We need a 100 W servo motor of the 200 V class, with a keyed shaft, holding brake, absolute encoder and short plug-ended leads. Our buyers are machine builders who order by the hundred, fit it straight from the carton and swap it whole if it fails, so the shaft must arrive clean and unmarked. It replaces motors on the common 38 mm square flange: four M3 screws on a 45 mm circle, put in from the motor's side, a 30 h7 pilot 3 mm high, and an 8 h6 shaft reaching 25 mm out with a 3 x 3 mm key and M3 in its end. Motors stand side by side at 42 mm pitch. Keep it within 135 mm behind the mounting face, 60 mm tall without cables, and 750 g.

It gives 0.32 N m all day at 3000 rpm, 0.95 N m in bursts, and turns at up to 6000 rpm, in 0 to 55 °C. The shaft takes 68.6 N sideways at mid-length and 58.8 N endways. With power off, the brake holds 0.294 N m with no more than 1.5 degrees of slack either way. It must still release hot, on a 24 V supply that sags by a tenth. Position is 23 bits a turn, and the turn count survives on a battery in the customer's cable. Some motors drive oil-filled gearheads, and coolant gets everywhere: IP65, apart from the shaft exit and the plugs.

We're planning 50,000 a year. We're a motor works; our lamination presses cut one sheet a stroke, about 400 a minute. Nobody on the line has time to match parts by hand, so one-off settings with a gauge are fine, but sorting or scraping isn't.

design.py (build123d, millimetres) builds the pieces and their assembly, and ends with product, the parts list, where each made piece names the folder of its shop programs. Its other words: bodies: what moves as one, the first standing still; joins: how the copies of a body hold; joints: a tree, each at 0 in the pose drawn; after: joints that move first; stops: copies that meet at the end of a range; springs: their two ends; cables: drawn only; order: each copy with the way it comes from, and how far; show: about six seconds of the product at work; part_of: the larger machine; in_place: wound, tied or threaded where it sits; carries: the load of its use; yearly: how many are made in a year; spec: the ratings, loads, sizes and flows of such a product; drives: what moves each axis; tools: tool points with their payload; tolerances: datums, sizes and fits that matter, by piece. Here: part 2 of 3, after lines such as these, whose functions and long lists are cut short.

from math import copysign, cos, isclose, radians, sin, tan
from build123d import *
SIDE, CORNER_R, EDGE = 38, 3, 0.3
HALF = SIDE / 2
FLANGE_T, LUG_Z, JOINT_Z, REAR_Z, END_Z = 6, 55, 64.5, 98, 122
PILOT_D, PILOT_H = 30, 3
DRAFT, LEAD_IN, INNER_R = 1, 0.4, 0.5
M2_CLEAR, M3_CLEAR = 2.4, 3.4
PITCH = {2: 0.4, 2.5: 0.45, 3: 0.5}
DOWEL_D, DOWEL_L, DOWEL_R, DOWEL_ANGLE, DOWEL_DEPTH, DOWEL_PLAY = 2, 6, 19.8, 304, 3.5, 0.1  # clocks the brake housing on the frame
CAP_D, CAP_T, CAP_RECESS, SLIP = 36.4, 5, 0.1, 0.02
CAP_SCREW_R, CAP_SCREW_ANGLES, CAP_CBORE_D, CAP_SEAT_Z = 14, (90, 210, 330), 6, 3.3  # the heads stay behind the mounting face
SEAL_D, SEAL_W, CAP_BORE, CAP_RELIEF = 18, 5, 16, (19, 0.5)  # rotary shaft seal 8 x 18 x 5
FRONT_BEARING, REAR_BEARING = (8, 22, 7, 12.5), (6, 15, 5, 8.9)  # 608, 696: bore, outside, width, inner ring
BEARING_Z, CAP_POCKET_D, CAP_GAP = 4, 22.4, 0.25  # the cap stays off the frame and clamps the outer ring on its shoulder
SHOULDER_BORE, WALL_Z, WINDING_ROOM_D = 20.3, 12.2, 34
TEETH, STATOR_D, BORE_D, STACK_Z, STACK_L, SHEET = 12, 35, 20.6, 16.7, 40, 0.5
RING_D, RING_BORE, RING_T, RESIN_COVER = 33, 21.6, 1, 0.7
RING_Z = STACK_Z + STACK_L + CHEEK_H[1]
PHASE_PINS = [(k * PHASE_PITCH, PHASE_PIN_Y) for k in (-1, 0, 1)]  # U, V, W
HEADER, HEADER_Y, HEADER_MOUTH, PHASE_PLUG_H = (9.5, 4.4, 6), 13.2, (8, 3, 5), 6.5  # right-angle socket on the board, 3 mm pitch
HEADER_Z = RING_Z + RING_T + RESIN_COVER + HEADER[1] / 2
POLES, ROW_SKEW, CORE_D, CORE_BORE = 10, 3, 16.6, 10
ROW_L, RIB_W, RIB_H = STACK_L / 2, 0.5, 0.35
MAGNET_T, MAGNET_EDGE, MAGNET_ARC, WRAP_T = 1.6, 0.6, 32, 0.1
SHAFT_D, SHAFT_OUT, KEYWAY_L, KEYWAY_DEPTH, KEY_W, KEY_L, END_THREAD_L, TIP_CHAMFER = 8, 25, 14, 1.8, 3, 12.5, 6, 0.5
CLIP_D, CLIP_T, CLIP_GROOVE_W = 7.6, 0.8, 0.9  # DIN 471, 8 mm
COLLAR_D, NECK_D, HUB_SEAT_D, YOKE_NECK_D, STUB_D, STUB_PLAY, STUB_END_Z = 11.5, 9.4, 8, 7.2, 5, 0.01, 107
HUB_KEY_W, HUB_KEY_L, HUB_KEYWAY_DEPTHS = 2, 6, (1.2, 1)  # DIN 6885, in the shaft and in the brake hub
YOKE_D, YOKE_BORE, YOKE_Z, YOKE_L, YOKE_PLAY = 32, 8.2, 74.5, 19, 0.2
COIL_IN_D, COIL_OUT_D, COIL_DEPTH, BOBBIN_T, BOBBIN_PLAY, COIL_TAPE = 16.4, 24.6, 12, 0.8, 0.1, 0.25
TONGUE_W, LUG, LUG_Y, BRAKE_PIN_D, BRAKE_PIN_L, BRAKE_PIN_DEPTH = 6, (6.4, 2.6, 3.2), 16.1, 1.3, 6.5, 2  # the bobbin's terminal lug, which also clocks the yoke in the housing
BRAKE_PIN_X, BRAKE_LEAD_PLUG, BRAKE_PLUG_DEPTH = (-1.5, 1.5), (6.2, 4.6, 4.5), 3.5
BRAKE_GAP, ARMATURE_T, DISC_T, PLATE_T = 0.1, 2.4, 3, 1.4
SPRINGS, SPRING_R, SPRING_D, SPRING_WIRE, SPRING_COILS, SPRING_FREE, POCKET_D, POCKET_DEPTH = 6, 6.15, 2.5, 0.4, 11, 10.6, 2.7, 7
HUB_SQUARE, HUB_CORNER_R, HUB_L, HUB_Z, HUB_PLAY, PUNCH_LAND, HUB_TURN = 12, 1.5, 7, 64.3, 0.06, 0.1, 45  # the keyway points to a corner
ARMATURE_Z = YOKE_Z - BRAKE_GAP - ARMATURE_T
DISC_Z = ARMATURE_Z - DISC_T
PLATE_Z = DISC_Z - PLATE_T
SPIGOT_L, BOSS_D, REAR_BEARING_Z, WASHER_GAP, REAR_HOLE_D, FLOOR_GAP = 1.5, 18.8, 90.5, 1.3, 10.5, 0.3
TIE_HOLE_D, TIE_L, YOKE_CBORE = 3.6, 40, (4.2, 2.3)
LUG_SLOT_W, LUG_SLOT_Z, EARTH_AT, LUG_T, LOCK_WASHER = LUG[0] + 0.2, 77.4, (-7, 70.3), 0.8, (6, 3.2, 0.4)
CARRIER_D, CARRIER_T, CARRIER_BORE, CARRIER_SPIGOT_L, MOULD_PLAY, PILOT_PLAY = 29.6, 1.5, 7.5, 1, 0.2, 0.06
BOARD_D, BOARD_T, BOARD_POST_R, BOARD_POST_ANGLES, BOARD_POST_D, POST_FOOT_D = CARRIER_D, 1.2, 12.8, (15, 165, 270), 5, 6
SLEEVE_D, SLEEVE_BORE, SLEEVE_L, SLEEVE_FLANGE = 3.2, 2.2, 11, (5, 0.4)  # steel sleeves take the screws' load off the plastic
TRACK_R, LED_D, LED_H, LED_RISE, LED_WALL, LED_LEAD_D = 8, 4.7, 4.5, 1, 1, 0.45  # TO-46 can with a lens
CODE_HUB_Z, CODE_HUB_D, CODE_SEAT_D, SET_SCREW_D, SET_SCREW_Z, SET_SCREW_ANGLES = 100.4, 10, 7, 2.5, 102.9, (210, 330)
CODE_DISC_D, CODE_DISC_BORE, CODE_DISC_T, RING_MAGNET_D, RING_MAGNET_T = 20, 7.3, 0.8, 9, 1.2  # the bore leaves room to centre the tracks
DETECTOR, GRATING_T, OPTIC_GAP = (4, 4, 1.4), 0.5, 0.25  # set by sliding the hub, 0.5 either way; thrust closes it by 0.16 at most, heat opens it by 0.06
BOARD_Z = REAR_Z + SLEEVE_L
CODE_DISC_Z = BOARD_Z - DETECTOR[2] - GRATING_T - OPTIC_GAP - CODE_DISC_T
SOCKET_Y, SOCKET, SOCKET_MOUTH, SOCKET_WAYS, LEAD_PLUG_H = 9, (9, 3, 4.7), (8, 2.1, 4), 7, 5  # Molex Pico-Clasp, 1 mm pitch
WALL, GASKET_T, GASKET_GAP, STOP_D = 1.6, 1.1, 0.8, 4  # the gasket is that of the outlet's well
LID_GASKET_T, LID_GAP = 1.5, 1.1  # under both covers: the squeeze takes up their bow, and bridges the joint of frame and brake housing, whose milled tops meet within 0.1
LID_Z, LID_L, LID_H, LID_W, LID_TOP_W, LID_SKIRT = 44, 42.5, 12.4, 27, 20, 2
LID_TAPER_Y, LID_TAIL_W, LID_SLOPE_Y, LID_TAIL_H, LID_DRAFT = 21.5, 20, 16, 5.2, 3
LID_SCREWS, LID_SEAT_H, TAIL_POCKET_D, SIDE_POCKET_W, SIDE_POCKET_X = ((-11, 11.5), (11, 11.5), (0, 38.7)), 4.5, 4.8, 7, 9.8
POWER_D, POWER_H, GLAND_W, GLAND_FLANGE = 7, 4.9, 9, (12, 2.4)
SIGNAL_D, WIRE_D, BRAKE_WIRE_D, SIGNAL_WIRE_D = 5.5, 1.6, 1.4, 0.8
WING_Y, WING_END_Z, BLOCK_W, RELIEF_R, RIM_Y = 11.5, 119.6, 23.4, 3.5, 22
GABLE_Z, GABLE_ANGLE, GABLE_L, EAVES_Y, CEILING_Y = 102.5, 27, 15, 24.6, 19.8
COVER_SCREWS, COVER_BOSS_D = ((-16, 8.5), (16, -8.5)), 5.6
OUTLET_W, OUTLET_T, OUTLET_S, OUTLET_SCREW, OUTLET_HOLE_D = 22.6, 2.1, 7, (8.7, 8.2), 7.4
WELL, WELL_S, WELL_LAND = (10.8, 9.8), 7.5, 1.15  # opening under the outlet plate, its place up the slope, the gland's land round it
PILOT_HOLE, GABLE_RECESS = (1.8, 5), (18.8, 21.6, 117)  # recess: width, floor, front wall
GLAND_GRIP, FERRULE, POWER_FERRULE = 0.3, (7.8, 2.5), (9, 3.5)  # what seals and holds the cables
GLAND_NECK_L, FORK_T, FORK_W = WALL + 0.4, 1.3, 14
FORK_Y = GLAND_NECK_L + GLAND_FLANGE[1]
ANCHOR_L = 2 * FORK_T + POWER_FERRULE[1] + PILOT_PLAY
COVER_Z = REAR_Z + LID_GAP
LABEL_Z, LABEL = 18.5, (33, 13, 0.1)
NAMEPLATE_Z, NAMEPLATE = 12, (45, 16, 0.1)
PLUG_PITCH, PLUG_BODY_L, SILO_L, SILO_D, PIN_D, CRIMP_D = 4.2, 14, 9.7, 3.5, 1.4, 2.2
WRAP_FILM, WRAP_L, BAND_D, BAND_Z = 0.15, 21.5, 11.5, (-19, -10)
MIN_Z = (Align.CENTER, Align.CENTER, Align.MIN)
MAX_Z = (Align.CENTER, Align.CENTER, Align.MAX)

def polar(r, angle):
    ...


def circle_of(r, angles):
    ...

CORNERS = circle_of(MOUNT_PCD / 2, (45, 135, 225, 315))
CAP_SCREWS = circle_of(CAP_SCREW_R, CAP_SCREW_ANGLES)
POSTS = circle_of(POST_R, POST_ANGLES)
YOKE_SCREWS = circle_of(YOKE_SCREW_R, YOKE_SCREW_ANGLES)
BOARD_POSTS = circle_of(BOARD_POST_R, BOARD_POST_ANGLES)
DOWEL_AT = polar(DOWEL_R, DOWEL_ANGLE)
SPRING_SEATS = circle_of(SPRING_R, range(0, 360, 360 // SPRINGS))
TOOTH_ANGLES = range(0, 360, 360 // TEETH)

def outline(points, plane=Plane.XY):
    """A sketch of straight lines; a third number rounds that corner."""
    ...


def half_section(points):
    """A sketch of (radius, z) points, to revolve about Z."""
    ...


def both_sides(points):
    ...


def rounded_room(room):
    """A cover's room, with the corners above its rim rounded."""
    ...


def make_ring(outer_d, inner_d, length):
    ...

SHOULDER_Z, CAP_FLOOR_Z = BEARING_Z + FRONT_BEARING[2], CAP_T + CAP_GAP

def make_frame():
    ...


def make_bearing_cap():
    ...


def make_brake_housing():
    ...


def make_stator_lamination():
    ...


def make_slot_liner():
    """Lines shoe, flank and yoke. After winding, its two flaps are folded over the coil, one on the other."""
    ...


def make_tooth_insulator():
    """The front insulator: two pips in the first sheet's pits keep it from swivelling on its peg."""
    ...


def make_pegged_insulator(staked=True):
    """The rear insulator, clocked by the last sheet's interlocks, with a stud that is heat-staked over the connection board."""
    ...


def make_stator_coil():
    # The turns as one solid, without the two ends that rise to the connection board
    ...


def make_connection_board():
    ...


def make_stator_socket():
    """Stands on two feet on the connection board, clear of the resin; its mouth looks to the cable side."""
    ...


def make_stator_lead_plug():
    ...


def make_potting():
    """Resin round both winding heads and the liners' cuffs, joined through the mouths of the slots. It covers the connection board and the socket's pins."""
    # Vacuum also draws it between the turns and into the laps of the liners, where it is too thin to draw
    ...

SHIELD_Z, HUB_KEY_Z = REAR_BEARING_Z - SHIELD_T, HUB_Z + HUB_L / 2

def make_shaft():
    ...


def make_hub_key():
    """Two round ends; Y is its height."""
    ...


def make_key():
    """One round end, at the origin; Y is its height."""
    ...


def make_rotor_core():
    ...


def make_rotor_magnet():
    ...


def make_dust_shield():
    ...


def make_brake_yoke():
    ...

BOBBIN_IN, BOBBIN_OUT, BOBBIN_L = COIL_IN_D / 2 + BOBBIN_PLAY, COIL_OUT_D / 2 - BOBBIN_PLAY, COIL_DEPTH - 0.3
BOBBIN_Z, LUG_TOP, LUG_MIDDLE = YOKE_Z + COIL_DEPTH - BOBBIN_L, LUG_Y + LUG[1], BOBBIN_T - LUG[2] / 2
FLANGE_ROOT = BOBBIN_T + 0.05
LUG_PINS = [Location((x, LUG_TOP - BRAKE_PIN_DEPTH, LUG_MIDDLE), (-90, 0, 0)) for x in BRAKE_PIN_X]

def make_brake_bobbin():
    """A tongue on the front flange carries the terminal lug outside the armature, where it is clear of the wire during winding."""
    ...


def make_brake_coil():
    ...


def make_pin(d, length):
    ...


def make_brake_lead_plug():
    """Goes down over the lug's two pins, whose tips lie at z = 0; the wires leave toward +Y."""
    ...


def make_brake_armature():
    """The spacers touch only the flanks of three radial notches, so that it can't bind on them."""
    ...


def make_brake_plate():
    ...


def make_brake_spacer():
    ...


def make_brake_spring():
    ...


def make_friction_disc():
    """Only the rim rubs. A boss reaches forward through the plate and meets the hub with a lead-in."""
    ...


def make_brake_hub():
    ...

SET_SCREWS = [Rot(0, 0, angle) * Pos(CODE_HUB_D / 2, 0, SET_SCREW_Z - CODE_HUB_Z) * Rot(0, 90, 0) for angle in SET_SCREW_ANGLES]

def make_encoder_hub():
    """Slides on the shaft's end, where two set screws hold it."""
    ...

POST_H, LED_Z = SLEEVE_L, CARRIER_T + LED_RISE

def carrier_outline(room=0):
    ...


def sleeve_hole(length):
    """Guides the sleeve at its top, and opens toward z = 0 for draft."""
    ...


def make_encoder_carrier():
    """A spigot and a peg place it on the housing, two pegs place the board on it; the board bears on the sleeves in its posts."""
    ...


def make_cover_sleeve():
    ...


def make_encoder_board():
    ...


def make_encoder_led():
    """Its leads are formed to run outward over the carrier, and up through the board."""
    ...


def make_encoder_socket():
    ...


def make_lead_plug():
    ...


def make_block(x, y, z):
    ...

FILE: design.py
# ======================================================================== covers
def lid_body(inset=0):
    """The power cover's skin, or its room: Z up from the rim, Y to the rear from the front face."""
    lean, low = tan(radians(LID_DRAFT)), -1 if inset else 0
    with BuildPart() as body:
        with BuildSketch(Plane.XY.offset(low)):
            add(outline(both_sides([(LID_W / 2, 0), (LID_W / 2, LID_TAPER_Y), (LID_TAIL_W / 2, LID_L)])))
            if inset:
                offset(amount=low * -lean - inset, kind=Kind.INTERSECTION)
        extrude(amount=LID_H + 2, taper=LID_DRAFT)
        rise = (LID_W - LID_TOP_W) / 2 / (LID_H - LID_SKIRT)
        across = [(LID_W / 2 + (LID_SKIRT + 2) * rise - inset * 1.05, -2), (LID_TOP_W / 2 + inset * rise - inset * 1.05, LID_H - inset)]
        extrude(outline(both_sides(across), Plane.XZ), 2 * LID_L, both=True, mode=Mode.INTERSECT)
        split(bisect_by=Plane((0, LID_SLOPE_Y, LID_H - inset * 1.04), z_dir=(0, LID_H - LID_TAIL_H, LID_L - LID_SLOPE_Y)), keep=Keep.BOTTOM)
        if not inset:
            fillet([e for e in body.edges() if e.center().Z > LID_TAIL_H - 0.2 and e.bounding_box().min.Z > LID_TAIL_H - 0.2], 0.6)
    return body.part


def screw_pocket(x, y, floor, top, wall=0):
    """Round at the tail; at the sides wider, and open outward. With a wall, the boss round it."""
    with BuildPart() as pocket:
        for z in (floor, top):
            grown = wall + (z - LID_SEAT_H) * tan(radians(DRAFT))
            with BuildSketch(Plane.XY.offset(z)):
                with Locations((copysign(SIDE_POCKET_X + 3, x) if x else 0, y)):
                    SlotCenterToCenter(6, SIDE_POCKET_W + 2 * grown) if x else Circle(TAIL_POCKET_D / 2 + grown)
        loft(ruled=True)
    return pocket.part


def gland_section(width, grip=0):
    with BuildSketch(Plane.XZ) as section:
        with BuildLine():
            foot = width / 2 + POWER_H * tan(radians(2))
            Polyline((-width / 2, POWER_H), (-foot, 0), (foot, 0), (width / 2, POWER_H))
            ThreePointArc((width / 2, POWER_H), (0, POWER_H + width / 2 + grip), (-width / 2, POWER_H))
        make_face()
    return section.sketch


def lid_room():
    with BuildPart() as room:
        add(lid_body(WALL))
        for x, y in LID_SCREWS:
            add(screw_pocket(x, y, -2, LID_H, WALL - 0.3), mode=Mode.SUBTRACT)
        with Locations((0, LID_L, -2)):  # ties the tail boss to the rear wall
            Box(TAIL_POCKET_D, 2 * (LID_L - LID_SCREWS[2][1]), LID_H, align=MIN_Z, mode=Mode.SUBTRACT)
    return room.part


def make_power_cover():
    with BuildPart() as cover:
        add(lid_body())
        add(rounded_room(lid_room()), mode=Mode.SUBTRACT)
        with BuildSketch(Plane.XY.offset(LID_H - 1)):  # two forks: they back the gland, and hold the ferrule against pull, push and twist
            with Locations((0, FORK_Y + ANCHOR_L / 2)):
                Rectangle(FORK_W, ANCHOR_L)
                Rectangle(POWER_D + MOULD_PLAY, ANCHOR_L, mode=Mode.SUBTRACT)
                Rectangle(POWER_FERRULE[0] + PILOT_PLAY, ANCHOR_L - 2 * FORK_T, mode=Mode.SUBTRACT)
        add(extrude(amount=1 - LID_H, taper=0.6, mode=Mode.PRIVATE) & lid_body())
        extrude(gland_section(GLAND_W), WALL + 1, dir=(0, 1, 0), mode=Mode.SUBTRACT)
        with Locations(*LID_SCREWS):  # stops that set the gasket's squeeze
            Cylinder(STOP_D / 2, LID_GAP, align=MAX_Z)
            Cone(M2_CLEAR / 2 + 0.1, M2_CLEAR / 2 - 0.1, 2 * LID_SEAT_H + 2, mode=Mode.SUBTRACT)
        for x, y in LID_SCREWS:
            add(screw_pocket(x, y, LID_SEAT_H, LID_H + 1), mode=Mode.SUBTRACT)
    return cover.part


def make_power_gland():
    """Fills the notch in the power cover's front wall; the cover presses it on the cable. Z is the cable's way."""
    with BuildPart() as gland:
        to_axis = Rot(90, 0, 0)
        extrude(to_axis * gland_section(GLAND_W + 0.2, 0.2), GLAND_NECK_L, dir=(0, 0, 1))
        with BuildSketch(Plane.XY.offset(GLAND_NECK_L)):
            with Locations((0, -(LID_H - WALL) / 2)):
                RectangleRounded(GLAND_FLANGE[0], LID_H - WALL, 1)
        extrude(amount=GLAND_FLANGE[1])
        with Locations((0, -POWER_H)):
            Cylinder((POWER_D - GLAND_GRIP) / 2, 2 * LID_H, mode=Mode.SUBTRACT)
    return gland.part


GASKET_WINDOW = [(4.9, 5.2), (4.9, 15), (10.2, 17.6), (10.2, 28.5), (8.4, 32.5), (4, 34)]


def make_power_gasket():
    with BuildPart() as gasket:
        with BuildSketch():
            add(outline(both_sides([(LID_W / 2 + 0.1, -0.2), (LID_W / 2 + 0.1, LID_TAPER_Y), (LID_TAIL_W / 2 + 0.1, LID_L + 0.2)])))
            add(outline(both_sides(GASKET_WINDOW)), mode=Mode.SUBTRACT)
            with Locations(*LID_SCREWS):
                Circle(STOP_D / 2 + 0.1, mode=Mode.SUBTRACT)
        extrude(amount=LID_GASKET_T)
    return gasket.part


def cross_section(inset, top=RIM_Y):
    """The encoder cover across the axis: two wings, and a block above and below; the corners leave the tie screws free."""
    x0, x1, y0 = BLOCK_W / 2 - inset, HALF - inset, WING_Y - inset
    with BuildSketch() as section:
        add(outline(both_sides([(x0, inset - HALF), (x0, -y0), (x1, -y0), (x1, y0), (x0, y0), (x0, top - inset)])))
        inner = lambda v: abs(abs(v.X) - x0) < 0.01 and abs(abs(v.Y) - y0) < 0.01
        corners = [v for v in section.vertices() if not inner(v) and v.Y < top - inset - 0.01]
        fillet(section.vertices().filter_by(inner), RELIEF_R + inset)
        fillet([v for v in section.vertices() if any((Vector(v) - Vector(c)).length < 0.01 for c in corners)], max(1.5 - inset, 0.6))
    return section.sketch


COVER_L = END_Z - COVER_Z
GABLE = Plane((0, RIM_Y, GABLE_Z - COVER_Z), (-1, 0, 0), (0, cos(radians(GABLE_ANGLE)), -sin(radians(GABLE_ANGLE))))  # its Y runs up the slope
OUTLET_SCREWS = [(way * OUTLET_SCREW[0], OUTLET_SCREW[1]) for way in (-1, 1)]


def drafted_cross(inset, z0, z1, top):
    with BuildPart() as body:
        loft([Pos(0, 0, z) * cross_section(inset + z * tan(radians(DRAFT)), top) for z in (z0, z1)], ruled=True)
    return body.part


def cover_skin():
    ridge = GABLE.from_local_coords((0, GABLE_L))
    with BuildPart() as skin:
        add(drafted_cross(0, 0, COVER_L, SIDE))
        side = [(-SIDE, 0), (RIM_Y - 0.2, 0), (RIM_Y, GABLE.origin.Z), (ridge.Y, ridge.Z), (EAVES_Y, COVER_L), (-SIDE, COVER_L)]
        extrude(outline(side, Plane.YZ), SIDE, both=True, mode=Mode.INTERSECT)
        wing = WING_END_Z - COVER_Z
        plan = both_sides([(SIDE, -1), (SIDE, wing), (BLOCK_W / 2 + 1.6, wing), (BLOCK_W / 2 - 0.8, COVER_L + 0.8)])
        extrude(outline(plan, Plane.XZ), SIDE, both=True, mode=Mode.INTERSECT)
        width, floor, front = GABLE_RECESS
        with BuildSketch(Plane.XY.offset(COVER_L)):  # the gable is cored out from behind
            with Locations((0, floor)):
                RectangleRounded(width, HALF, 1.5, align=(Align.CENTER, Align.MIN))
        extrude(amount=front - END_Z, taper=2, mode=Mode.SUBTRACT)
    return skin.part


def cover_room():
    wing = WING_END_Z - COVER_Z - WALL - 0.2
    with BuildPart() as room:
        add(drafted_cross(WALL, -1, COVER_L - WALL - 0.2, CEILING_Y + WALL))
        plan = both_sides([(SIDE, -2), (SIDE, wing), (BLOCK_W / 2 + 0.8, wing), (BLOCK_W / 2 - 2.4, COVER_L - 1)])
        extrude(outline(plan, Plane.XZ), SIDE, both=True, mode=Mode.INTERSECT)
        for x, y in COVER_SCREWS:  # bosses, tied into the wings' corners
            for z in (-2, COVER_L):
                reach = COVER_BOSS_D / 2 + z * tan(radians(0.6))
                with BuildSketch(Plane.XY.offset(z)):
                    with Locations((x + (3 if x > 0 else -3), y + (3 if y > 0 else -3))):
                        RectangleRounded(6 + 2 * reach, 6 + 2 * reach, reach)
            loft(ruled=True, mode=Mode.SUBTRACT)
    return room.part


def outlet_well():
    """The way from the gable's sloping face down into the cover, between the bosses of the plate's screws."""
    front, rear = (GABLE.from_local_coords((0, WELL_S + way * WELL[1] / 2)).Z for way in (-1, 1))
    with BuildPart() as well:
        with BuildSketch(Plane((0, CEILING_Y - 1, (front + rear) / 2), (-1, 0, 0), (0, 1, 0))):
            RectangleRounded(WELL[0] - 0.2, rear - front - 0.1, 1)
        extrude(amount=14, taper=-0.7)
    return well.part


def moulded_encoder_cover():
    with BuildPart() as cover:
        add(cover_skin())
        add(rounded_room(cover_room()), mode=Mode.SUBTRACT)
        add(outlet_well(), mode=Mode.SUBTRACT)
        with Locations(*COVER_SCREWS):  # the sleeves in them set the gasket's squeeze
            add(sleeve_hole(WING_END_Z - COVER_Z), mode=Mode.SUBTRACT)
    return cover.part


def make_encoder_cover():
    with BuildPart() as cover:
        add(moulded_encoder_cover())
        with Locations(*[Location(GABLE) * Pos(x, y) for x, y in OUTLET_SCREWS]):  # pilot holes
            Cylinder(PILOT_HOLE[0] / 2, PILOT_HOLE[1], align=MAX_Z, mode=Mode.SUBTRACT)
    return cover.part


def make_encoder_gasket():
    with BuildPart() as gasket:
        with BuildSketch():
            add(cross_section(0, RIM_Y - 0.2))
            add(carrier_outline(0.3), mode=Mode.SUBTRACT)
            with Locations((0, CARRIER_D / 2 - 1)):  # clears the carrier's gate
                Circle(3, mode=Mode.SUBTRACT)
            with Locations(*COVER_SCREWS):
                Circle(SLEEVE_D / 2 + 0.1, mode=Mode.SUBTRACT)
        extrude(amount=LID_GASKET_T)
    return gasket.part


def gland_flange(play=0):
    with BuildSketch() as flange:
        with Locations((0, WELL_S)):
            RectangleRounded(WELL[0] + 2 * (WELL_LAND + play), WELL[1] + 2 * (WELL_LAND + play), 2)
    return flange.sketch


def make_outlet_plate():
    """Seats on the gable; its recess sets the gland's squeeze, and its screws lie outside the seal."""
    with BuildPart() as plate:
        with BuildSketch():
            with Locations((0, GABLE_L / 2)):
                RectangleRounded(OUTLET_W, GABLE_L, 0.8)
        extrude(amount=OUTLET_T, taper=2)
        extrude(gland_flange(0.15), GASKET_GAP, mode=Mode.SUBTRACT)
        with Locations(*OUTLET_SCREWS):
            Cylinder(M2_CLEAR / 2, OUTLET_T, align=MIN_Z, mode=Mode.SUBTRACT)
        with Locations((0, OUTLET_S)):
            Cylinder(OUTLET_HOLE_D / 2, OUTLET_T, align=MIN_Z, mode=Mode.SUBTRACT)
    return plate.part


def make_encoder_gland():
    """Gasket of the well and sleeve of the cable in one; the plate's hole presses the sleeve on the cable."""
    with BuildPart() as gland:
        extrude(gland_flange(), GASKET_T)
        with Locations((0, OUTLET_S)):
            Cylinder((OUTLET_HOLE_D + GLAND_GRIP) / 2, OUTLET_T + 0.4, align=MIN_Z)
            Cylinder((SIGNAL_D - GLAND_GRIP) / 2, OUTLET_T + 0.4, align=MIN_Z, mode=Mode.SUBTRACT)
    return gland.part


# ======================================================================== bought parts
CAP_HEADS = {2: (3.8, 1.5), 3: (5.5, 2.5)}  # ISO 4762: head, key
PAN_HEADS = {2: (4, 1.6), 2.2: (4.2, 1.8), 3: (5.6, 2.4)}  # ISO 7045: head, height


def make_cap_screw(d, length):
    head, key = CAP_HEADS[d]
    with BuildPart() as screw:
        revolve(half_section([(0, -length), (0.38 * d, -length), (d / 2, 0.12 * d - length), (d / 2, 0), (head / 2, 0), (head / 2, 0.9 * d), (head / 2 - 0.08 * d, d), (0, d)]), Axis.Z)
        with BuildSketch(Plane.XY.offset(d)):
            RegularPolygon(key / 2, 6, major_radius=False)
        extrude(amount=-0.55 * d, mode=Mode.SUBTRACT)
    return screw.part


def make_pan_screw(d, length):
    head, height = PAN_HEADS[d]
    with BuildPart() as screw:
        Cylinder(head / 2, height, align=MIN_Z)
        fillet(screw.edges().sort_by(Axis.Z)[-1], 0.55 * height)
        revolve(half_section([(0, -length), (0.38 * d, -length), (d / 2, 0.12 * d - length), (d / 2, 0), (0, 0)]), Axis.Z)
        with BuildSketch(Plane.XY.offset(height)):
            Rectangle(0.55 * head, 0.14 * head)
            Rectangle(0.14 * head, 0.55 * head)
        extrude(amount=-0.6 * height, mode=Mode.SUBTRACT)
    return screw.part


def make_set_screw(d, length):
    with BuildPart() as screw:
        revolve(half_section([(0, -length), (0.38 * d, -length), (d / 2, 0.12 * d - length), (d / 2, 0), (0, 0)]), Axis.Z)
        with BuildSketch():
            RegularPolygon(0.26 * d, 6, major_radius=False)
        extrude(amount=-0.39 * length, mode=Mode.SUBTRACT)
    return screw.part


def make_inner_ring(bearing):
    bore, _, width, shoulder = bearing
    return make_ring(shoulder, bore, width)


def make_outer_ring(bearing):
    """With its balls and shields, which stand back from the faces."""
    _, outside, width, shoulder = bearing
    r0, r1, r2 = shoulder / 2 + 0.03, outside * 0.43, outside / 2
    with BuildPart() as ring:
        revolve(half_section([(r0, 0.3), (r1, 0.3), (r1, 0), (r2, 0), (r2, width), (r1, width), (r1, width - 0.3), (r0, width - 0.3)]), Axis.Z)
    return ring.part


def make_oil_seal():
    """Z runs from the closed face, which seats in the cap, to the open side. That looks forward, so that the lip holds a gearhead's oil out."""
    r, lip, w = SEAL_D / 2 + 0.05, SHAFT_D / 2 - 0.1, SEAL_W
    with BuildPart() as seal:
        revolve(half_section([(r, 0.3), (r, w), (r - 1.3, w), (r - 1.3, 1.6), (lip + 1.8, 1.6), (lip + 1.8, w - 0.8), (lip + 0.6, w - 0.8), (lip, w - 1.6), (lip + 0.7, 1.4),
                              (lip + 0.2, 0.5), (lip + 1.3, 0), (lip + 2.2, 0), (lip + 2.4, 0.4), (r - 1.6, 0.4), (r - 1.4, 0), (r - 0.3, 0)]), Axis.Z)
    return seal.part


def make_circlip():
    with BuildPart() as clip:
        with BuildSketch():
            with Locations((0, -0.3)):
                Circle(CLIP_D / 2 + 1.2)
            with Locations((-1.6, 5.2), (1.6, 5.2)):
                Circle(1.3)
                Circle(0.6, mode=Mode.SUBTRACT)
            Circle(CLIP_D / 2, mode=Mode.SUBTRACT)
            Rectangle(0.8, HALF, align=(Align.CENTER, Align.MIN), mode=Mode.SUBTRACT)
        extrude(amount=CLIP_T)
    return clip.part


def make_wave_washer():
    """Two turns, crest to crest, drawn a tenth into the bearing that they press forward with 15 to 23 N."""
    outside, bore, t, waves = REAR_BEARING[1] - 0.3, 11.6, 0.2, 2
    middle = (WASHER_GAP + 0.1) / 2
    rise = middle + SLIP - t
    with BuildPart() as washer:
        with BuildSketch(Plane.XZ):
            with BuildLine():
                wave = [(x, rise / 2 * (1 + cos(radians(360 * waves * x / 13.4)))) for x in (k * 1.675 for k in range(-5, 6))]
                Spline(*wave)
                Spline(*[(x, z + t) for x, z in wave])
                for x, z in (wave[0], wave[-1]):
                    Line((x, z), (x, z + t))
            make_face()
            mirror(about=Plane.XZ.offset(-middle))
        extrude(amount=outside, both=True)
        with Locations((0, 0, -1)):
            add(make_ring(outside, bore, 3), mode=Mode.INTERSECT)
    return washer.part


def make_earth_terminal():
    """Ring tongue for M3; the barrel points along -Y."""
    with BuildPart() as terminal:
        with BuildSketch():
            Circle(2.75)
            Rectangle(2.6, 4.5, align=(Align.CENTER, Align.MAX))
            Circle(1.6, mode=Mode.SUBTRACT)
        extrude(amount=LUG_T)
        with BuildSketch(Plane.XZ.offset(3.4)):
            with Locations((0, 1.3)):
                Circle(1.3)
        extrude(amount=3.4)
        with BuildSketch(Plane.XZ.offset(4.6)):
            with Locations((0, 1.3)):
                Circle(0.8)
        extrude(amount=3, mode=Mode.SUBTRACT)
    return terminal.part


def make_power_ferrule():
    """Crimped to a hexagon on the power cable's jacket; two of its flats lie between the cover's forks."""
    with BuildPart() as ferrule:
        with BuildSketch():
            RegularPolygon(POWER_FERRULE[0] / 2, 6, major_radius=False, rotation=30)
            Circle(POWER_D / 2, mode=Mode.SUBTRACT)
        extrude(amount=POWER_FERRULE[1])
    return ferrule.part


def ways(columns, rows):
    """The cavities in the order of their numbers."""
    return [((c - (columns - 1) / 2) * PLUG_PITCH, ((rows - 1) / 2 - r) * PLUG_PITCH) for r in range(rows) for c in range(columns)]


def make_plug(columns, rows):
    """The wires enter at z = 0; the latch lies on +Y."""
    w, h = columns * PLUG_PITCH + 1.4, rows * PLUG_PITCH + 1.4
    with BuildPart() as plug:
        Box(w, h, PLUG_BODY_L, align=MIN_Z)
        Box(w + 2.4, h, 1, align=MIN_Z)
        first, *others = ways(columns, rows)
        with BuildSketch(Plane.XY.offset(PLUG_BODY_L)):
            with Locations(first):  # the square silo keys the plug
                RectangleRounded(SILO_D, SILO_D, 0.3)
            with Locations(*others):
                RectangleRounded(SILO_D, SILO_D, 1.2)
        extrude(amount=SILO_L)
        top = h / 2
        latch = [(top, 9), (top + 1.6, 9), (top + 2.4, 3), (top + 3.4, 3), (top + 2.7, 10), (top + 2.7, 19), (top + 1.6, 20.5), (top + 0.7, 18.5), (top + 1.6, 18.5), (top + 1.6, 11.5), (top, 11.5)]
        extrude(outline(latch, Plane.YZ), 1.7, both=True)
        with Locations(*ways(columns, rows)):
            Box(3.2, 3.2, PLUG_BODY_L - 3, align=MIN_Z, mode=Mode.SUBTRACT)
            Cylinder(CRIMP_D / 2, PLUG_BODY_L + SILO_L, align=MIN_Z, mode=Mode.SUBTRACT)
    return plug.part


CONTACT_Z = 5


def make_contact():
    with BuildPart() as contact:
        revolve(half_section([(0.8, 0), (CRIMP_D / 2, 0), (CRIMP_D / 2, 10), (PIN_D / 2, 10.5), (PIN_D / 2, 16.5), (0.3, 17.2), (0, 17.2), (0, 3), (0.8, 3)]), Axis.Z)
    return contact.part


def wrap_section(grown):
    """Round the shaft and over the key."""
    with BuildSketch() as section:
        top = SHAFT_D / 2 - KEYWAY_DEPTH + KEY_W
        with BuildLine():
            left, right = polar(SHAFT_D / 2, 141), polar(SHAFT_D / 2, 39)
            ThreePointArc(left, (0, -SHAFT_D / 2), right)
            Polyline(right, (KEY_W / 2, top), (-KEY_W / 2, top), left)
        make_face()
        offset(amount=grown)
    return section.sketch


def make_shaft_wrap():
    with BuildPart() as wrap:
        extrude(Pos(0, 0, -WRAP_FILM) * wrap_section(WRAP_FILM), WRAP_L + WRAP_FILM)
        extrude(wrap_section(-SLIP), WRAP_L, mode=Mode.SUBTRACT)
    return wrap.part


def make_wrap_tape():
    # Many turns of tape as one band
    with BuildPart() as tape:
        with BuildSketch():
            with Locations((0, 0.6)):
                Circle(BAND_D / 2)
            add(wrap_section(WRAP_FILM), mode=Mode.SUBTRACT)
        extrude(amount=BAND_Z[1] - BAND_Z[0])
    return tape.part


# ======================================================================== places
MOTOR = Location(Plane((0, 0, HALF), (-1, 0, 0), (0, 1, 0)))
LID = Pos(0, LID_Z, SIDE + LID_GAP)
OUTLET = MOTOR * Pos(0, 0, COVER_Z) * Location(GABLE)


def at(z, xy=(0, 0), turn=0, flip=False):
    """On the motor's axis or beside it, at a station; flipped, the piece's Z points forward."""
    return MOTOR * Pos(*xy, z) * Rot(0, 0, turn) * Rot(180 * flip, 0, 0)


def upright(x, y, z):
    """At a station, y above the axis, with the piece's Z toward the cable side and its Y forward."""
    return MOTOR * Pos(x, y, z) * Rot(-90, 0, 0)


def lying(place, heading, roll):
    return Location(Plane(place, Vector(heading).cross(Vector(0, 0, -1)), heading)) * Rot(0, 0, roll)


MOTOR_PLUG = lying((61, 56, 14), (0.03, 1, 0.05), 180)
BRAKE_PLUG = lying((70, 58, 7), (0.2, 1, 0), 80)
ENCODER_PLUG = lying((34, 29, 10.7), (-0.2, 0.96, 0.12), -125)
ENCODER_WAYS = [ways(3, 3)[n - 1] for n in (1, 2, 3, 4, 5, 7, 8)]
CONTACTS = [plug * Pos(x, y, CONTACT_Z) for plug, used in ((MOTOR_PLUG, ways(2, 2)), (BRAKE_PLUG, ways(2, 1)), (ENCODER_PLUG, ENCODER_WAYS)) for x, y in used]
EARTH = Pos(-EARTH_AT[0], EARTH_AT[1], SIDE) * Rot(0, 0, -90)
PHASE_PLUG = upright(0, HEADER_Y + HEADER[2] - HEADER_MOUTH[2], HEADER_Z)
BRAKE_COIL_PLUG = upright(0, LUG_TOP - BRAKE_PIN_DEPTH + BRAKE_PIN_L, BOBBIN_Z + LUG_MIDDLE)
LAYERS = round(STACK_L / SHEET)
ROWS = [(STACK_Z, 0), (STACK_Z + ROW_L, ROW_SKEW)]
LED_AT = (0, TRACK_R)

if __name__ == "__main__":
    lamination, liner, coil = make_stator_lamination(), make_slot_liner(), make_stator_coil()
    insulator, pegged, core, magnet = make_tooth_insulator(), make_pegged_insulator(), make_rotor_core(), make_rotor_magnet()
    spacer, spring, contact = make_brake_spacer(), make_brake_spring(), make_contact()
    face_screw, tie_screw = make_cap_screw(3, 8), make_cap_screw(3, TIE_L)
    plate_screw, yoke_screw, board_screw, cover_screw = (make_cap_screw(2, length) for length in (10, 6, 16, 25))
    lid_screw, outlet_screw, set_screw = make_pan_screw(2, 8), make_pan_screw(2.2, 6.5), make_set_screw(SET_SCREW_D, (CODE_HUB_D - STUB_D) / 2)
    brake_pin, board_sleeve, cover_sleeve = make_pin(BRAKE_PIN_D, BRAKE_PIN_L), make_ring(SLEEVE_D, SLEEVE_BORE, SLEEVE_L), make_cover_sleeve()
    assembly = Compound(children=[
        at(0) * make_frame(),  # Frame-1
        at(0) * make_bearing_cap(),  # Bearing cap-1
        *[at(CAP_SEAT_Z, p, flip=True) * face_screw for p in CAP_SCREWS],  # Face screw, thread lock
        at(SEAL_W - PILOT_H, flip=True) * make_oil_seal(),  # Oil seal-1
        at(BEARING_Z) * make_outer_ring(FRONT_BEARING),  # Front bearing outer ring-1
        at(BEARING_Z) * make_inner_ring(FRONT_BEARING),  # Front bearing inner ring-1
        at(BEARING_Z - CLIP_T) * make_circlip(),  # Circlip-1
        *[at(STACK_Z + k * SHEET, turn=a) * lamination for a in TOOTH_ANGLES for k in range(LAYERS)],  # Stator lamination
        *[at(STACK_Z + flip * STACK_L, turn=a, flip=flip) * liner for a in TOOTH_ANGLES for flip in (False, True)],  # Slot liner
        *[at(STACK_Z, turn=a, flip=True) * insulator for a in TOOTH_ANGLES],  # Front insulator
        *[at(STACK_Z + STACK_L, turn=a) * pegged for a in TOOTH_ANGLES],  # Rear insulator
        *[at(STACK_Z, turn=a) * coil for a in TOOTH_ANGLES],  # Stator coil
        at(RING_Z) * make_connection_board(),  # Connection board-1
        at(RING_Z + RING_T) * make_stator_socket(),  # Stator socket-1
        PHASE_PLUG * make_stator_lead_plug(),  # Stator lead plug-1
        at(STACK_Z) * make_potting(),  # Stator potting-1
        at(0) * make_shaft(),  # Rotor shaft-1
        at(KEYWAY_L - SHAFT_OUT, (0, SHAFT_D / 2 - KEYWAY_DEPTH)) * make_key(),  # Key-1
        *[at(z, turn=skew) * core for z, skew in ROWS],  # Rotor core
        *[at(z + 0.1, turn=skew + k * 360 / POLES) * magnet for z, skew in ROWS for k in range(POLES)],  # Rotor magnet
        at(STACK_Z) * make_ring(CORE_D + 2 * (MAGNET_T + WRAP_T), CORE_D + 2 * MAGNET_T, STACK_L),  # Magnet wrap-1
        at(HUB_KEY_Z, (0, HUB_SEAT_D / 2 - HUB_KEYWAY_DEPTHS[0])) * make_hub_key(),  # Hub key-1
        at(HUB_Z, turn=HUB_TURN) * make_brake_hub(),  # Brake hub-1
        at(DISC_Z, turn=HUB_TURN) * make_friction_disc(),  # Friction disc-1
        at(PLATE_Z) * make_brake_plate(),  # Brake plate-1
        at(ARMATURE_Z) * make_brake_armature(),  # Brake armature-1
        at(YOKE_Z) * make_brake_yoke(),  # Brake yoke-1
        at(BOBBIN_Z) * make_brake_bobbin(),  # Brake bobbin-1
        at(BOBBIN_Z + FLANGE_ROOT) * make_brake_coil(),  # Brake coil-1
        *[at(BOBBIN_Z) * place * brake_pin for place in LUG_PINS],  # Brake terminal pin
        BRAKE_COIL_PLUG * make_brake_lead_plug(),  # Brake lead plug-1
        *[at(YOKE_Z - BRAKE_GAP, p) * spring for p in SPRING_SEATS],  # Brake spring
        *[at(DISC_Z, p) * spacer for p in POSTS],  # Brake spacer
        *[at(PLATE_Z, p, flip=True) * plate_screw for p in POSTS],  # Brake plate screw, thread lock
        at(SHIELD_Z) * make_dust_shield(),  # Dust shield-1
        at(REAR_BEARING_Z) * make_outer_ring(REAR_BEARING),  # Rear bearing outer ring-1
        at(REAR_BEARING_Z) * make_inner_ring(REAR_BEARING),  # Rear bearing inner ring-1
        at(REAR_BEARING_Z + REAR_BEARING[2] - 0.1) * make_wave_washer(),  # Wave washer-1
        at(JOINT_Z) * make_brake_housing(),  # Brake housing-1
        at(JOINT_Z - DOWEL_DEPTH, DOWEL_AT) * make_pin(DOWEL_D, DOWEL_L),  # Housing dowel-1
        *[at(REAR_Z - YOKE_CBORE[1], p) * yoke_screw for p in YOKE_SCREWS],  # Yoke screw, thread lock
        *[at(REAR_Z, p) * tie_screw for p in CORNERS],  # Tie screw, thread lock
        at(REAR_Z) * make_encoder_carrier(),  # Encoder carrier-1
        *[at(REAR_Z, p) * board_sleeve for p in BOARD_POSTS],  # Board sleeve
        at(REAR_Z + LED_Z, LED_AT) * make_encoder_led(),  # Encoder LED-1
        at(CODE_HUB_Z) * make_encoder_hub(),  # Encoder hub-1
        at(CODE_DISC_Z) * make_ring(CODE_DISC_D, CODE_DISC_BORE, CODE_DISC_T),  # Encoder code disc-1

        at(CODE_DISC_Z + CODE_DISC_T) * make_ring(RING_MAGNET_D, CODE_SEAT_D + 0.1, RING_MAGNET_T),  # Turn count magnet-1
        *[at(CODE_HUB_Z) * place * set_screw for place in SET_SCREWS],  # Hub set screw, thread lock
        at(BOARD_Z) * make_encoder_board(),  # Encoder board-1
        at(BOARD_Z - DETECTOR[2], LED_AT) * make_block(*DETECTOR),  # Encoder detector-1
        at(CODE_DISC_Z + CODE_DISC_T + OPTIC_GAP, LED_AT) * make_block(*DETECTOR[:2], GRATING_T),  # Encoder grating-1
        at(BOARD_Z + BOARD_T, (0, SOCKET_Y)) * make_encoder_socket(),  # Encoder socket-1
        at(BOARD_Z + BOARD_T + SOCKET[2] - SOCKET_MOUTH[2], (0, SOCKET_Y)) * make_lead_plug(),  # Encoder lead plug-1
        *[at(BOARD_Z + BOARD_T, p) * board_screw for p in BOARD_POSTS],  # Board screw, thread lock
        at(REAR_Z) * make_encoder_gasket(),  # Encoder gasket-1
        at(COVER_Z) * make_encoder_cover(),  # Encoder cover-1
        *[at(REAR_Z, p) * cover_sleeve for p in COVER_SCREWS],  # Cover sleeve
        *[at(WING_END_Z + SLEEVE_FLANGE[1], p) * cover_screw for p in COVER_SCREWS],  # Encoder cover screw, thread lock
        OUTLET * make_encoder_gland(),  # Encoder cable gland-1
        OUTLET * Pos(0, OUTLET_S, -FERRULE[1]) * make_ring(FERRULE[0], SIGNAL_D, FERRULE[1]),  # Cable ferrule-1
        OUTLET * make_outlet_plate(),  # Outlet plate-1
        *[OUTLET * Pos(x, y, OUTLET_T) * outlet_screw for x, y in OUTLET_SCREWS],  # Outlet screw
        EARTH * make_earth_terminal(),  # Earth terminal-1
        EARTH * Pos(0, 0, LUG_T) * make_ring(*LOCK_WASHER),  # Earth lock washer-1
        EARTH * Pos(0, 0, LUG_T + LOCK_WASHER[2]) * make_pan_screw(3, 5),  # Earth screw-1
        Pos(0, LID_Z, SIDE) * make_power_gasket(),  # Power gasket-1
        LID * Rot(-90, 0, 0) * make_power_gland(),  # Power cable gland-1
        LID * Pos(0, FORK_Y + (ANCHOR_L - POWER_FERRULE[1]) / 2, POWER_H) * Rot(-90, 0, 0) * make_power_ferrule(),  # Power cable ferrule-1
        LID * make_power_cover(),  # Power cover-1
        *[LID * Pos(x, y, LID_SEAT_H) * lid_screw for x, y in LID_SCREWS],  # Power cover screw, thread lock
        Pos(HALF, LABEL_Z + LABEL[0] / 2, HALF) * Rot(0, 90, 0) * make_block(LABEL[1], LABEL[0], LABEL[2]),  # Caution label-1
        Pos(-HALF, NAMEPLATE_Z + NAMEPLATE[0] / 2, HALF) * Rot(0, -90, 0) * make_block(NAMEPLATE[1], NAMEPLATE[0], NAMEPLATE[2]),  # Nameplate-1
        at(-SHAFT_OUT) * make_shaft_wrap(),  # Shaft wrap-1
        at(BAND_Z[0]) * make_wrap_tape(),  # Wrap tape-1
        MOTOR_PLUG * make_plug(2, 2),  # Motor plug-1
        BRAKE_PLUG * make_plug(2, 1),  # Brake plug-1
        ENCODER_PLUG * make_plug(3, 3),  # Encoder plug-1
        *[place * contact for place in CONTACTS],  # Plug contact
    ])

# ======================================================================== product
def spot(place, *point):
    return tuple((place * Pos(*point)).position)


def lead(d, finish, points, start=None, end=None, tangents=()):
    """A cable through the points; start and end are its directions there, and tangents (number, direction) those where a straight meets a bend."""
    points = [Vector(p) for p in points]
    headings = [(points[min(k + 1, len(points) - 1)] - p).normalized() + (p - points[max(k - 1, 0)]).normalized() if 0 < k < len(points) - 1 else None for k, p in enumerate(points)]
    headings[0], headings[-1] = Vector(start or points[1] - points[0]), Vector(end or points[-1] - points[-2])
    for k, heading in tangents:
        headings[k] = Vector(heading)
    return {"d": d, "finish": finish, "through": [["frame", [round(v, 2) for v in p], [round(v, 3) for v in h.normalized()]] for p, h in zip(points, headings)]}


def to_plug(d, finish, jacket_end, heading, spread, plug, way):
    """A single wire from the end of a jacket into its contact."""
    forward = Vector(spot(plug, 0, 0, 1)) - plug.position
    return lead(d, finish, [Vector(jacket_end) + Vector(spread), spot(plug, *way, 0), spot(plug, *way, CONTACT_Z + 2)], heading, forward)


def names(piece, count):
    return [f"{piece}-{k + 1}" for k in range(count)]


def batches(copies, size):
    return [copies[k:k + size] for k in range(0, len(copies), size)]


def made(folder, material, finish, **more):
    return {"folder": folder, "material": material, "finish": finish, **more}


def bought(what, material, finish, **more):
    return {"bought": what, "material": material, "finish": finish, **more}


def threads(d, places, z0, z1):
    return [{"male": False, "d": d, "pitch": PITCH[d], "from": [x, y, z0], "to": [x, y, z1]} for x, y in places]


def face(x, y, z, within):
    return {"at": [x, y, z], "place": within}


def put(copies, way, travel):
    return {"put": [copies] if isinstance(copies, str) else copies, "from": list(way), "travel": travel}


FRONT, REAR, ABOVE = (0, -1, 0), (0, 1, 0), (0, 0, 1)
OFF_GABLE = (0, -sin(radians(GABLE_ANGLE)), cos(radians(GABLE_ANGLE)))
STACKS, LINERS, COILS = batches(names("Stator lamination", TEETH * LAYERS), LAYERS), batches(names("Slot liner", 2 * TEETH), 2), names("Stator coil", TEETH)
FRONT_INSULATORS, REAR_INSULATORS = names("Front insulator", TEETH), names("Rear insulator", TEETH)
MAGNETS, CORES, PINS = names("Rotor magnet", 2 * POLES), names("Rotor core", 2), names("Plug contact", len(CONTACTS))
PIN_PLUGS = ["Motor plug-1"] * 4 + ["Brake plug-1"] * 2 + ["Encoder plug-1"] * len(ENCODER_WAYS)
BRAKE_SPRINGS, SPACERS = names("Brake spring", SPRINGS), names("Brake spacer", len(POSTS))
TERMINAL_PINS, SET_SCREW_NAMES = names("Brake terminal pin", 2), names("Hub set screw, thread lock", 2)
BOARD_SLEEVES, COVER_SLEEVES = names("Board sleeve", 3), names("Cover sleeve", 2)


def wound_tooth(k):
    stack, sideways = STACKS[k], Vector(spot(at(0, turn=TOOTH_ANGLES[k]), 0, 1, 0)) - MOTOR.position
    return {"group": f"tooth {k + 1}", "steps": [
        {"put": [stack[0]]},  # the die stacks and interlocks the sheets, and delivers whole teeth
        *[put(layer, REAR, 2) for layer in stack[1:]],
        put(LINERS[k][0], sideways, 5),
        put(LINERS[k][1], -sideways, 5),
        put(FRONT_INSULATORS[k], FRONT, 5),
        put(REAR_INSULATORS[k], REAR, 5),
        {"put": [COILS[k]], "in_place": "wound"}]}


POWER_Z, JACKET_END_Z = SIDE + LID_GAP + POWER_H, LID_Z + FORK_Y + ANCHOR_L + 1
POWER_RUN = [(0, JACKET_END_Z, POWER_Z), (0, LID_Z, POWER_Z), (2, 32, 46.6), (3.4, 20, 51.6), (4.5, 8, 58), (7, -3, 64.5), (10.5, -12, 67.5), (14, -22, 66.5), (16.5, -32, 62.5), (19.5, -42, 55.5),
             (23, -49, 46.5), (27, -52.5, 35), (30, -51, 23.5), (33, -42.5, 12.5), (36, -29, 5.5), (38.5, -15, 4.3)]
POWER_SLEEVE = [POWER_RUN[-1], (40, -2, 4.3), (44, 12, 4.3), (47, 18.5, 5.2), (50.5, 26, 6.5)]  # shrunk over the jacket, and tighter on the cores beyond it
SIGNAL_RUN = [spot(OUTLET, 0, OUTLET_S, -4), spot(OUTLET, 0, OUTLET_S, 2.5), (0.5, 100, 53), (3, 87, 56.5), (6.5, 69, 57.6), (8.5, 43, 57.6), (12, 18, 57), (13.3, 5, 55.5), (13.5, -7, 52), (14, -18, 48.4),
              (15, -30, 43), (18, -40, 36.5), (22.5, -47.5, 28), (29.5, -50.5, 18), (37, -44.5, 10), (43.5, -30.5, 5.3), (46.8, -14, 5.2)]
SIGNAL_SLEEVE = [SIGNAL_RUN[-1], (48, -2, 7), (46.5, 8, 11), (43, 15, 12)]
POWER_CORES = [("red plastic", (-1, 0, 1.5)), ("white plastic", (-2, 0, -0.2)), ("black plastic", (-0.6, 0, -1.8)), ("#2fae3c plastic", (0.9, 0, 1.6))]  # U, V, W, earth: cavities 1 to 4
SIGNAL_CORES = ["red plastic", "#e98ca4 plastic", "black plastic", "#8fb8e8 plastic", "#7a5fb0 plastic", "white plastic", "black plastic"]
BOARD_TOP_Z, BEND_R = BOARD_Z + BOARD_T, 5
EARTH_LOOP = [(-1.4, 59, 41.2), (-4.8, 60.4, 40.6), (-8.3, 61.8, 40.5), (-9.7, 65.3, 40.4), (-8.3, 68.8, 39.9), (-4.8, 70.3, 39.4)]


def core(angle):
    """Where one of the power cable's six cores leaves the jacket."""
    x, z = polar(1.8, angle)
    return x, JACKET_END_Z, POWER_Z + z


# Rails. The drive's three phases, 240 V, 1.1 A rms, 4.7 A peak: motor plug 1 to 3, 0.5 mm2 cores, stator lead plug and socket, connection board, coils.
# Earth: motor plug 4, ring terminal, a screw of its own in the housing. Its core lies in a loop, and is the last to be pulled.
# 24 V, 0.3 A from the user's supply, through a relay that the drive switches: brake plug, two yellow cores, brake lead plug, the bobbin's pins, brake coil. Off means held.
# 5 V, 0.1 A from the drive and 3.6 V, 20 uA from the battery in the extension cable: encoder plug 7, 8 and 1, 2, socket J1 of the encoder board.
# The position goes back as RS-485 on 4 and 5; 3 is the shield. The LED stands in the board with its own leads. The stop circuit is the drive's.
CABLES = [
    lead(POWER_D, "#1c1c20 rubber", POWER_RUN, FRONT),
    lead(POWER_D + 1.2, "#1c1c20 rubber", POWER_SLEEVE[:-1], Vector(POWER_RUN[-1]) - Vector(POWER_RUN[-2])),
    lead(POWER_D - 0.2, "#1c1c20 rubber", POWER_SLEEVE[-2:]),
    lead(SIGNAL_D, "#1c1c20 rubber", SIGNAL_RUN, OFF_GABLE),
    lead(SIGNAL_D + 1, "#1c1c20 rubber", SIGNAL_SLEEVE[:-1], Vector(SIGNAL_RUN[-1]) - Vector(SIGNAL_RUN[-2])),
    lead(SIGNAL_D - 0.7, "#1c1c20 rubber", SIGNAL_SLEEVE[-2:]),
    *[to_plug(WIRE_D, colour, POWER_SLEEVE[-1], (0.4, 1, 0.2), spread, MOTOR_PLUG, way) for (colour, spread), way in zip(POWER_CORES, ways(2, 2))],
    *[to_plug(BRAKE_WIRE_D, "#e6d83a plastic", POWER_SLEEVE[-1], (0.6, 1, 0), spread, BRAKE_PLUG, way) for spread, way in zip(((2.1, -0.8, 0.2), (1.2, -0.4, -1.5)), ways(2, 1))],
    *[to_plug(SIGNAL_WIRE_D, colour, SIGNAL_SLEEVE[-1], (-0.5, 1, 0), (x, x / 2, z), ENCODER_PLUG, way)
      for colour, (x, z), way in zip(SIGNAL_CORES, circle_of(1.4, range(0, 360, 52)), ENCODER_WAYS)],
    *[lead(WIRE_D, colour, [core(angle), *[spot(PHASE_PLUG, x * share, BEND_R + y, PHASE_PLUG_H + z) for share, (y, z) in zip((0.8, 0.95, 1, 1), circle_of(BEND_R, (90, 120, 150, 180)))],
                            spot(PHASE_PLUG, x, 0, PHASE_PLUG_H - 2)], REAR, tangents=((1, (-x / 12, 1, 0)), (4, (0, 0, -1))))
      for (colour, _), angle, (x, _) in zip(POWER_CORES, (30, 90, 150), PHASE_PINS)],
    lead(WIRE_D, POWER_CORES[3][0], [core(270), *EARTH_LOOP, spot(EARTH, 0, -5.4, 1.3)], REAR, (1, 0, 0), ((2, (-1, 0, -0.1)), (6, (1, 0, -0.05)))),
    *[lead(BRAKE_WIRE_D, "#e6d83a plastic", [core(angle), spot(BRAKE_COIL_PLUG, x, 5, 0), spot(BRAKE_COIL_PLUG, x, 1.6, 0)], REAR) for angle, x in zip((330, 210), BRAKE_PIN_X)],
    *[lead(0.2, "copper", [spot(at(BOBBIN_Z), x, y, z) for y, z in ((BOBBIN_OUT - 0.4, BOBBIN_T + 0.3), (LUG_TOP - 0.5, BOBBIN_T + 0.2), (LUG_TOP + 0.4, BOBBIN_T - 0.3), (LUG_TOP + 0.5, LUG_MIDDLE + BRAKE_PIN_D / 2))])
      for x in BRAKE_PIN_X],  # the brake coil's ends, wrapped and soldered on the pins
    *[lead(SIGNAL_WIRE_D, colour, [spot(OUTLET, (3 - k) * 0.55, OUTLET_S + (0.8 if k % 2 else -0.8), -4), (k - 3, 114.5, HALF + 17), (k - 3, 119, HALF + 12),
                                   (k - 3, BOARD_TOP_Z + 6.2, HALF + SOCKET_Y), (k - 3, BOARD_TOP_Z + 3, HALF + SOCKET_Y)],
           [-v for v in OFF_GABLE], FRONT) for k, colour in enumerate(SIGNAL_CORES)],
]

ALLOY, BLACK, STEEL = "aluminium", "#18181c plastic", "steel"
product = {
    "name": "AC servo motor, 100 W, 38 mm flange, with holding brake and absolute encoder",
    "yearly": 50000,
    "pieces": {
        "Frame": made("frame", "aluminium A380", ALLOY, threads=threads(3, CAP_SCREWS, CAP_FLOOR_Z, WALL_Z) + threads(3, CORNERS, JOINT_Z, LUG_Z)),
        "Bearing cap": made("bearing_cap", "aluminium A380", ALLOY),
        "Brake housing": made("brake_housing", "aluminium A380", ALLOY),
        "Stator lamination": made("stator_lamination", "electrical steel M400-50A", STEEL),
        "Front insulator": made("front_insulator", "PBT-GF30 V0", "#e8e2d0 plastic"),
        "Rear insulator": made("rear_insulator", "PBT-GF30 V0", "#e8e2d0 plastic", set=True),
        "Connection board": made("connection_board", "FR4", "green"),
        "Rotor shaft": made("rotor_shaft", "steel C45", STEEL),
        "Rotor core": made("rotor_core", "sintered steel", STEEL),  # iron-copper-carbon FC-0208, yield 380 MPa; the fit asks 330 at most
        "Brake hub": made("brake_hub", "sintered steel", STEEL),  # FC-0208 likewise; the fit asks 310 at most
        "Friction disc": made("friction_disc", "bakelite", "#5a4632 plastic"),  # phenolic brake lining, static friction 0.35 or more on steel
        "Brake plate": made("brake_plate", "steel DC01", STEEL),
        "Brake armature": made("brake_armature", "steel DC01", STEEL),
        "Brake yoke": made("brake_yoke", "sintered steel", STEEL),  # soft magnetic iron powder
        "Brake bobbin": made("brake_bobbin", "PBT-GF30 V0", "#e8e2d0 plastic"),
        "Brake spring": made("brake_spring", "spring steel", STEEL),
        "Brake spacer": made("brake_spacer", "cold-heading steel C10C", STEEL),
        "Dust shield": made("dust_shield", "steel DC01", "zinc steel"),
        "Encoder carrier": made("encoder_carrier", "PBT-GF30", "#e8e2d0 plastic"),
        "Encoder hub": made("encoder_hub", "brass C360", "brass", threads=[{"male": False, "d": SET_SCREW_D, "pitch": PITCH[SET_SCREW_D], "from": list(spot(place, 0, 0, 0)),
                                                                            "to": list(spot(place, 0, 0, (STUB_D - CODE_HUB_D) / 2))} for place in SET_SCREWS]),
        "Encoder board": made("encoder_board", "FR4", "green"),
        "Encoder gasket": made("encoder_gasket", "rubber NBR", "#c9c6b8 rubber"),  # gaskets and glands are of the hydrogenated grade, for 140 C
        "Encoder cover": made("encoder_cover", "PBT-GF30 V0", BLACK),
        "Encoder cable gland": made("encoder_gland", "rubber NBR", "black rubber"),
        "Outlet plate": made("outlet_plate", "PBT-GF30 V0", BLACK),
        "Power gasket": made("power_gasket", "rubber NBR", "black rubber"),
        "Power cable gland": made("power_gland", "rubber NBR", "black rubber"),
        "Power cover": made("power_cover", "PBT-GF30 V0", BLACK),
        "Front bearing outer ring": {"bought": "BEARING 608"},  # of clearance C3, for its tight inner ring
        "Front bearing inner ring": {"bought": "BEARING 608"},
        "Rear bearing outer ring": {"bought": "BEARING 696"},
        "Rear bearing inner ring": {"bought": "BEARING 696"},
        "Face screw, thread lock": {"bought": "ISO4762 M3x8", "finish": "blackened steel"},
        "Tie screw, thread lock": {"bought": f"ISO4762 M3x{TIE_L}", "finish": "blackened steel"},
        "Brake plate screw, thread lock": {"bought": "ISO4762 M2x10"},
        "Yoke screw, thread lock": {"bought": "ISO4762 M2x6"},
        "Hub set screw, thread lock": {"bought": "ISO4026 M2.5x2.5"},
        "Housing dowel": {"bought": f"ISO2338 {DOWEL_D}x{DOWEL_L}"},
        "Board screw, thread lock": {"bought": "ISO4762 M2x16"},
        "Encoder cover screw, thread lock": {"bought": "ISO4762 M2x25", "finish": "blackened steel"},
        "Power cover screw, thread lock": {"bought": "ISO7045 M2x8", "finish": "blackened steel"},
        "Outlet screw": {"bought": "TAPPING 2.2x6.5", "finish": "blackened steel"},
        "Earth screw": {"bought": "ISO7045 M3x5"},
        "Oil seal": bought("rotary shaft lip seal 8 x 18 x 5, NBR", "rubber NBR", "black rubber", grams=1.5),
        "Circlip": bought("circlip DIN 471 8 x 0.8", "spring steel", "blackened steel", flexible=True),
        "Wave washer": bought("crest-to-crest wave spring washer 11.6 x 14.7 x 0.2, two turns, free height 2.7, 14 N/mm", "spring steel", STEEL, flexible=True),
        "Key": bought("parallel key JIS B 1301 3 x 3 x 12.5, one round end", "steel C45", STEEL),
        "Hub key": bought("parallel key DIN 6885 A 2 x 2 x 6", "steel C45", STEEL),
        "Slot liner": bought("aramid slot paper 0.13, class H", "aramid paper", "#efe6c8 plastic", grams=0.08),
        "Stator coil": bought("enamelled copper wire 0.315, class F, coil of 56 turns, 1.25 ohm", "copper", "copper", grams=3.95),
        "Stator potting": bought("epoxy potting resin, class F", "epoxy resin", "#ddd6c4 plastic", grams=6),
        "Stator socket": bought("3-way right-angle board socket, keyed, 3 mm pitch, 300 V 5 A, 150 C", "PPS-GF40", "black plastic", grams=0.4),
        "Stator lead plug": bought("3-way locking plug housing with crimp contacts, 3 mm pitch, 300 V 5 A, 150 C", "PPS-GF40", "black plastic", grams=0.4),
        "Brake terminal pin": bought("solder pin 1.3 x 6.5 with a knurled foot, tinned brass", "brass C260", "tin"),
        "Brake lead plug": bought("2-way side-entry plug housing with crimp contacts for 1.3 mm pins, 3 A, 125 C", "PBT-GF30", "white plastic", grams=0.25),
        "Rotor magnet": bought("NdFeB arc magnet N42SH, crowned, 19.8 long", "NdFeB", "nickel", grams=0.95),
        "Magnet wrap": bought("glass-fibre banding tape 0.1", "glass fibre", "#c8b878 plastic", grams=0.4),
        "Brake coil": bought("enamelled copper wire 0.14, brake coil of 1070 turns, 24 V 7.2 W, holds 0.42 N m", "copper", "copper", grams=10),
        "Encoder LED": bought("infrared point-source LED with collimating lens, 2 degrees, TO-46, 850 nm, 0.03 W, 125 C", "glass", "clear", grams=0.3),
        "Encoder code disc": bought("glass code disc 20 x 7.3 x 0.8 for a 23-bit absolute encoder", "glass", "clear"),
        "Encoder grating": bought("glass reticle 4 x 4 x 0.5", "glass", "clear"),
        "Encoder detector": bought("photodiode array with interpolator, optical DFN 4 x 4, 3.3 V, 125 C", "epoxy resin", "black plastic", grams=0.05),
        "Encoder socket": bought("7-way top-entry board socket, Molex Pico-Clasp 501331, 1 A, 105 C", "PA6", "#ece6c8 plastic", grams=0.15),
        "Encoder lead plug": bought("7-way plug housing with crimp contacts, Molex Pico-Clasp 501330, 1 A, 105 C", "PBT-GF30", "white plastic", grams=0.1),
        "Turn count magnet": bought("two-pole ring magnet 9 x 7.1 x 1.2", "NdFeB", "nickel", grams=0.2),
        "Earth terminal": bought("ring terminal M3, 0.5 mm2", "copper", "tin"),
        "Earth lock washer": bought("serrated lock washer DIN 6798 A3.2", "spring steel", "zinc steel"),
        "Board sleeve": bought("spacer sleeve 3.2 x 2.2 x 11", "stainless steel 304", STEEL),
        "Cover sleeve": bought("flanged spacer sleeve 3.2 x 2.2 x 22", "stainless steel 304", STEEL),
        "Power cable ferrule": bought("hexagon crimp ferrule for a 7 mm jacket", "brass C260", "tin"),
        "Cable ferrule": bought("crimp ferrule for a 5.5 mm jacket", "brass C260", "tin"),
        "Caution label": bought("adhesive polyester label 33 x 13", "PET", "#e4e4dc plastic"),
        "Nameplate": bought("adhesive polyester label 45 x 16", "PET", "#e4e4dc plastic"),
        "Shaft wrap": bought("clear film sleeve, packing for the shaft and key", "PVC", "clear"),
        "Wrap tape": bought("yellow adhesive tape, packing", "PVC", "#e0b020 plastic"),
        "Motor plug": bought("4-way plug housing, 4.2 mm pitch, 600 V 9 A", "PA6", "#ece6c8 plastic"),
        "Brake plug": bought("2-way plug housing, 4.2 mm pitch, 600 V 9 A", "PA6", "#ece6c8 plastic"),
        "Encoder plug": bought("9-way plug housing, 4.2 mm pitch", "PA6", "#ece6c8 plastic"),
        "Plug contact": bought("crimp pin contact, tinned brass, 9 A", "brass C260", "tin", grams=0.2),
    },
    "bodies": {  # the friction disc turns with the rotor but floats along its hub; wrap and tape come off before use
        "frame": ["Frame-1"],
        "rotor": ["Rotor shaft-1", "Key-1", *CORES, *MAGNETS, "Magnet wrap-1", "Front bearing inner ring-1", "Circlip-1", "Hub key-1", "Brake hub-1", "Friction disc-1", "Dust shield-1",
                  "Rear bearing inner ring-1", "Encoder hub-1", "Encoder code disc-1", "Turn count magnet-1", *SET_SCREW_NAMES, "Shaft wrap-1", "Wrap tape-1"],
        "armature": ["Brake armature-1"],
    },
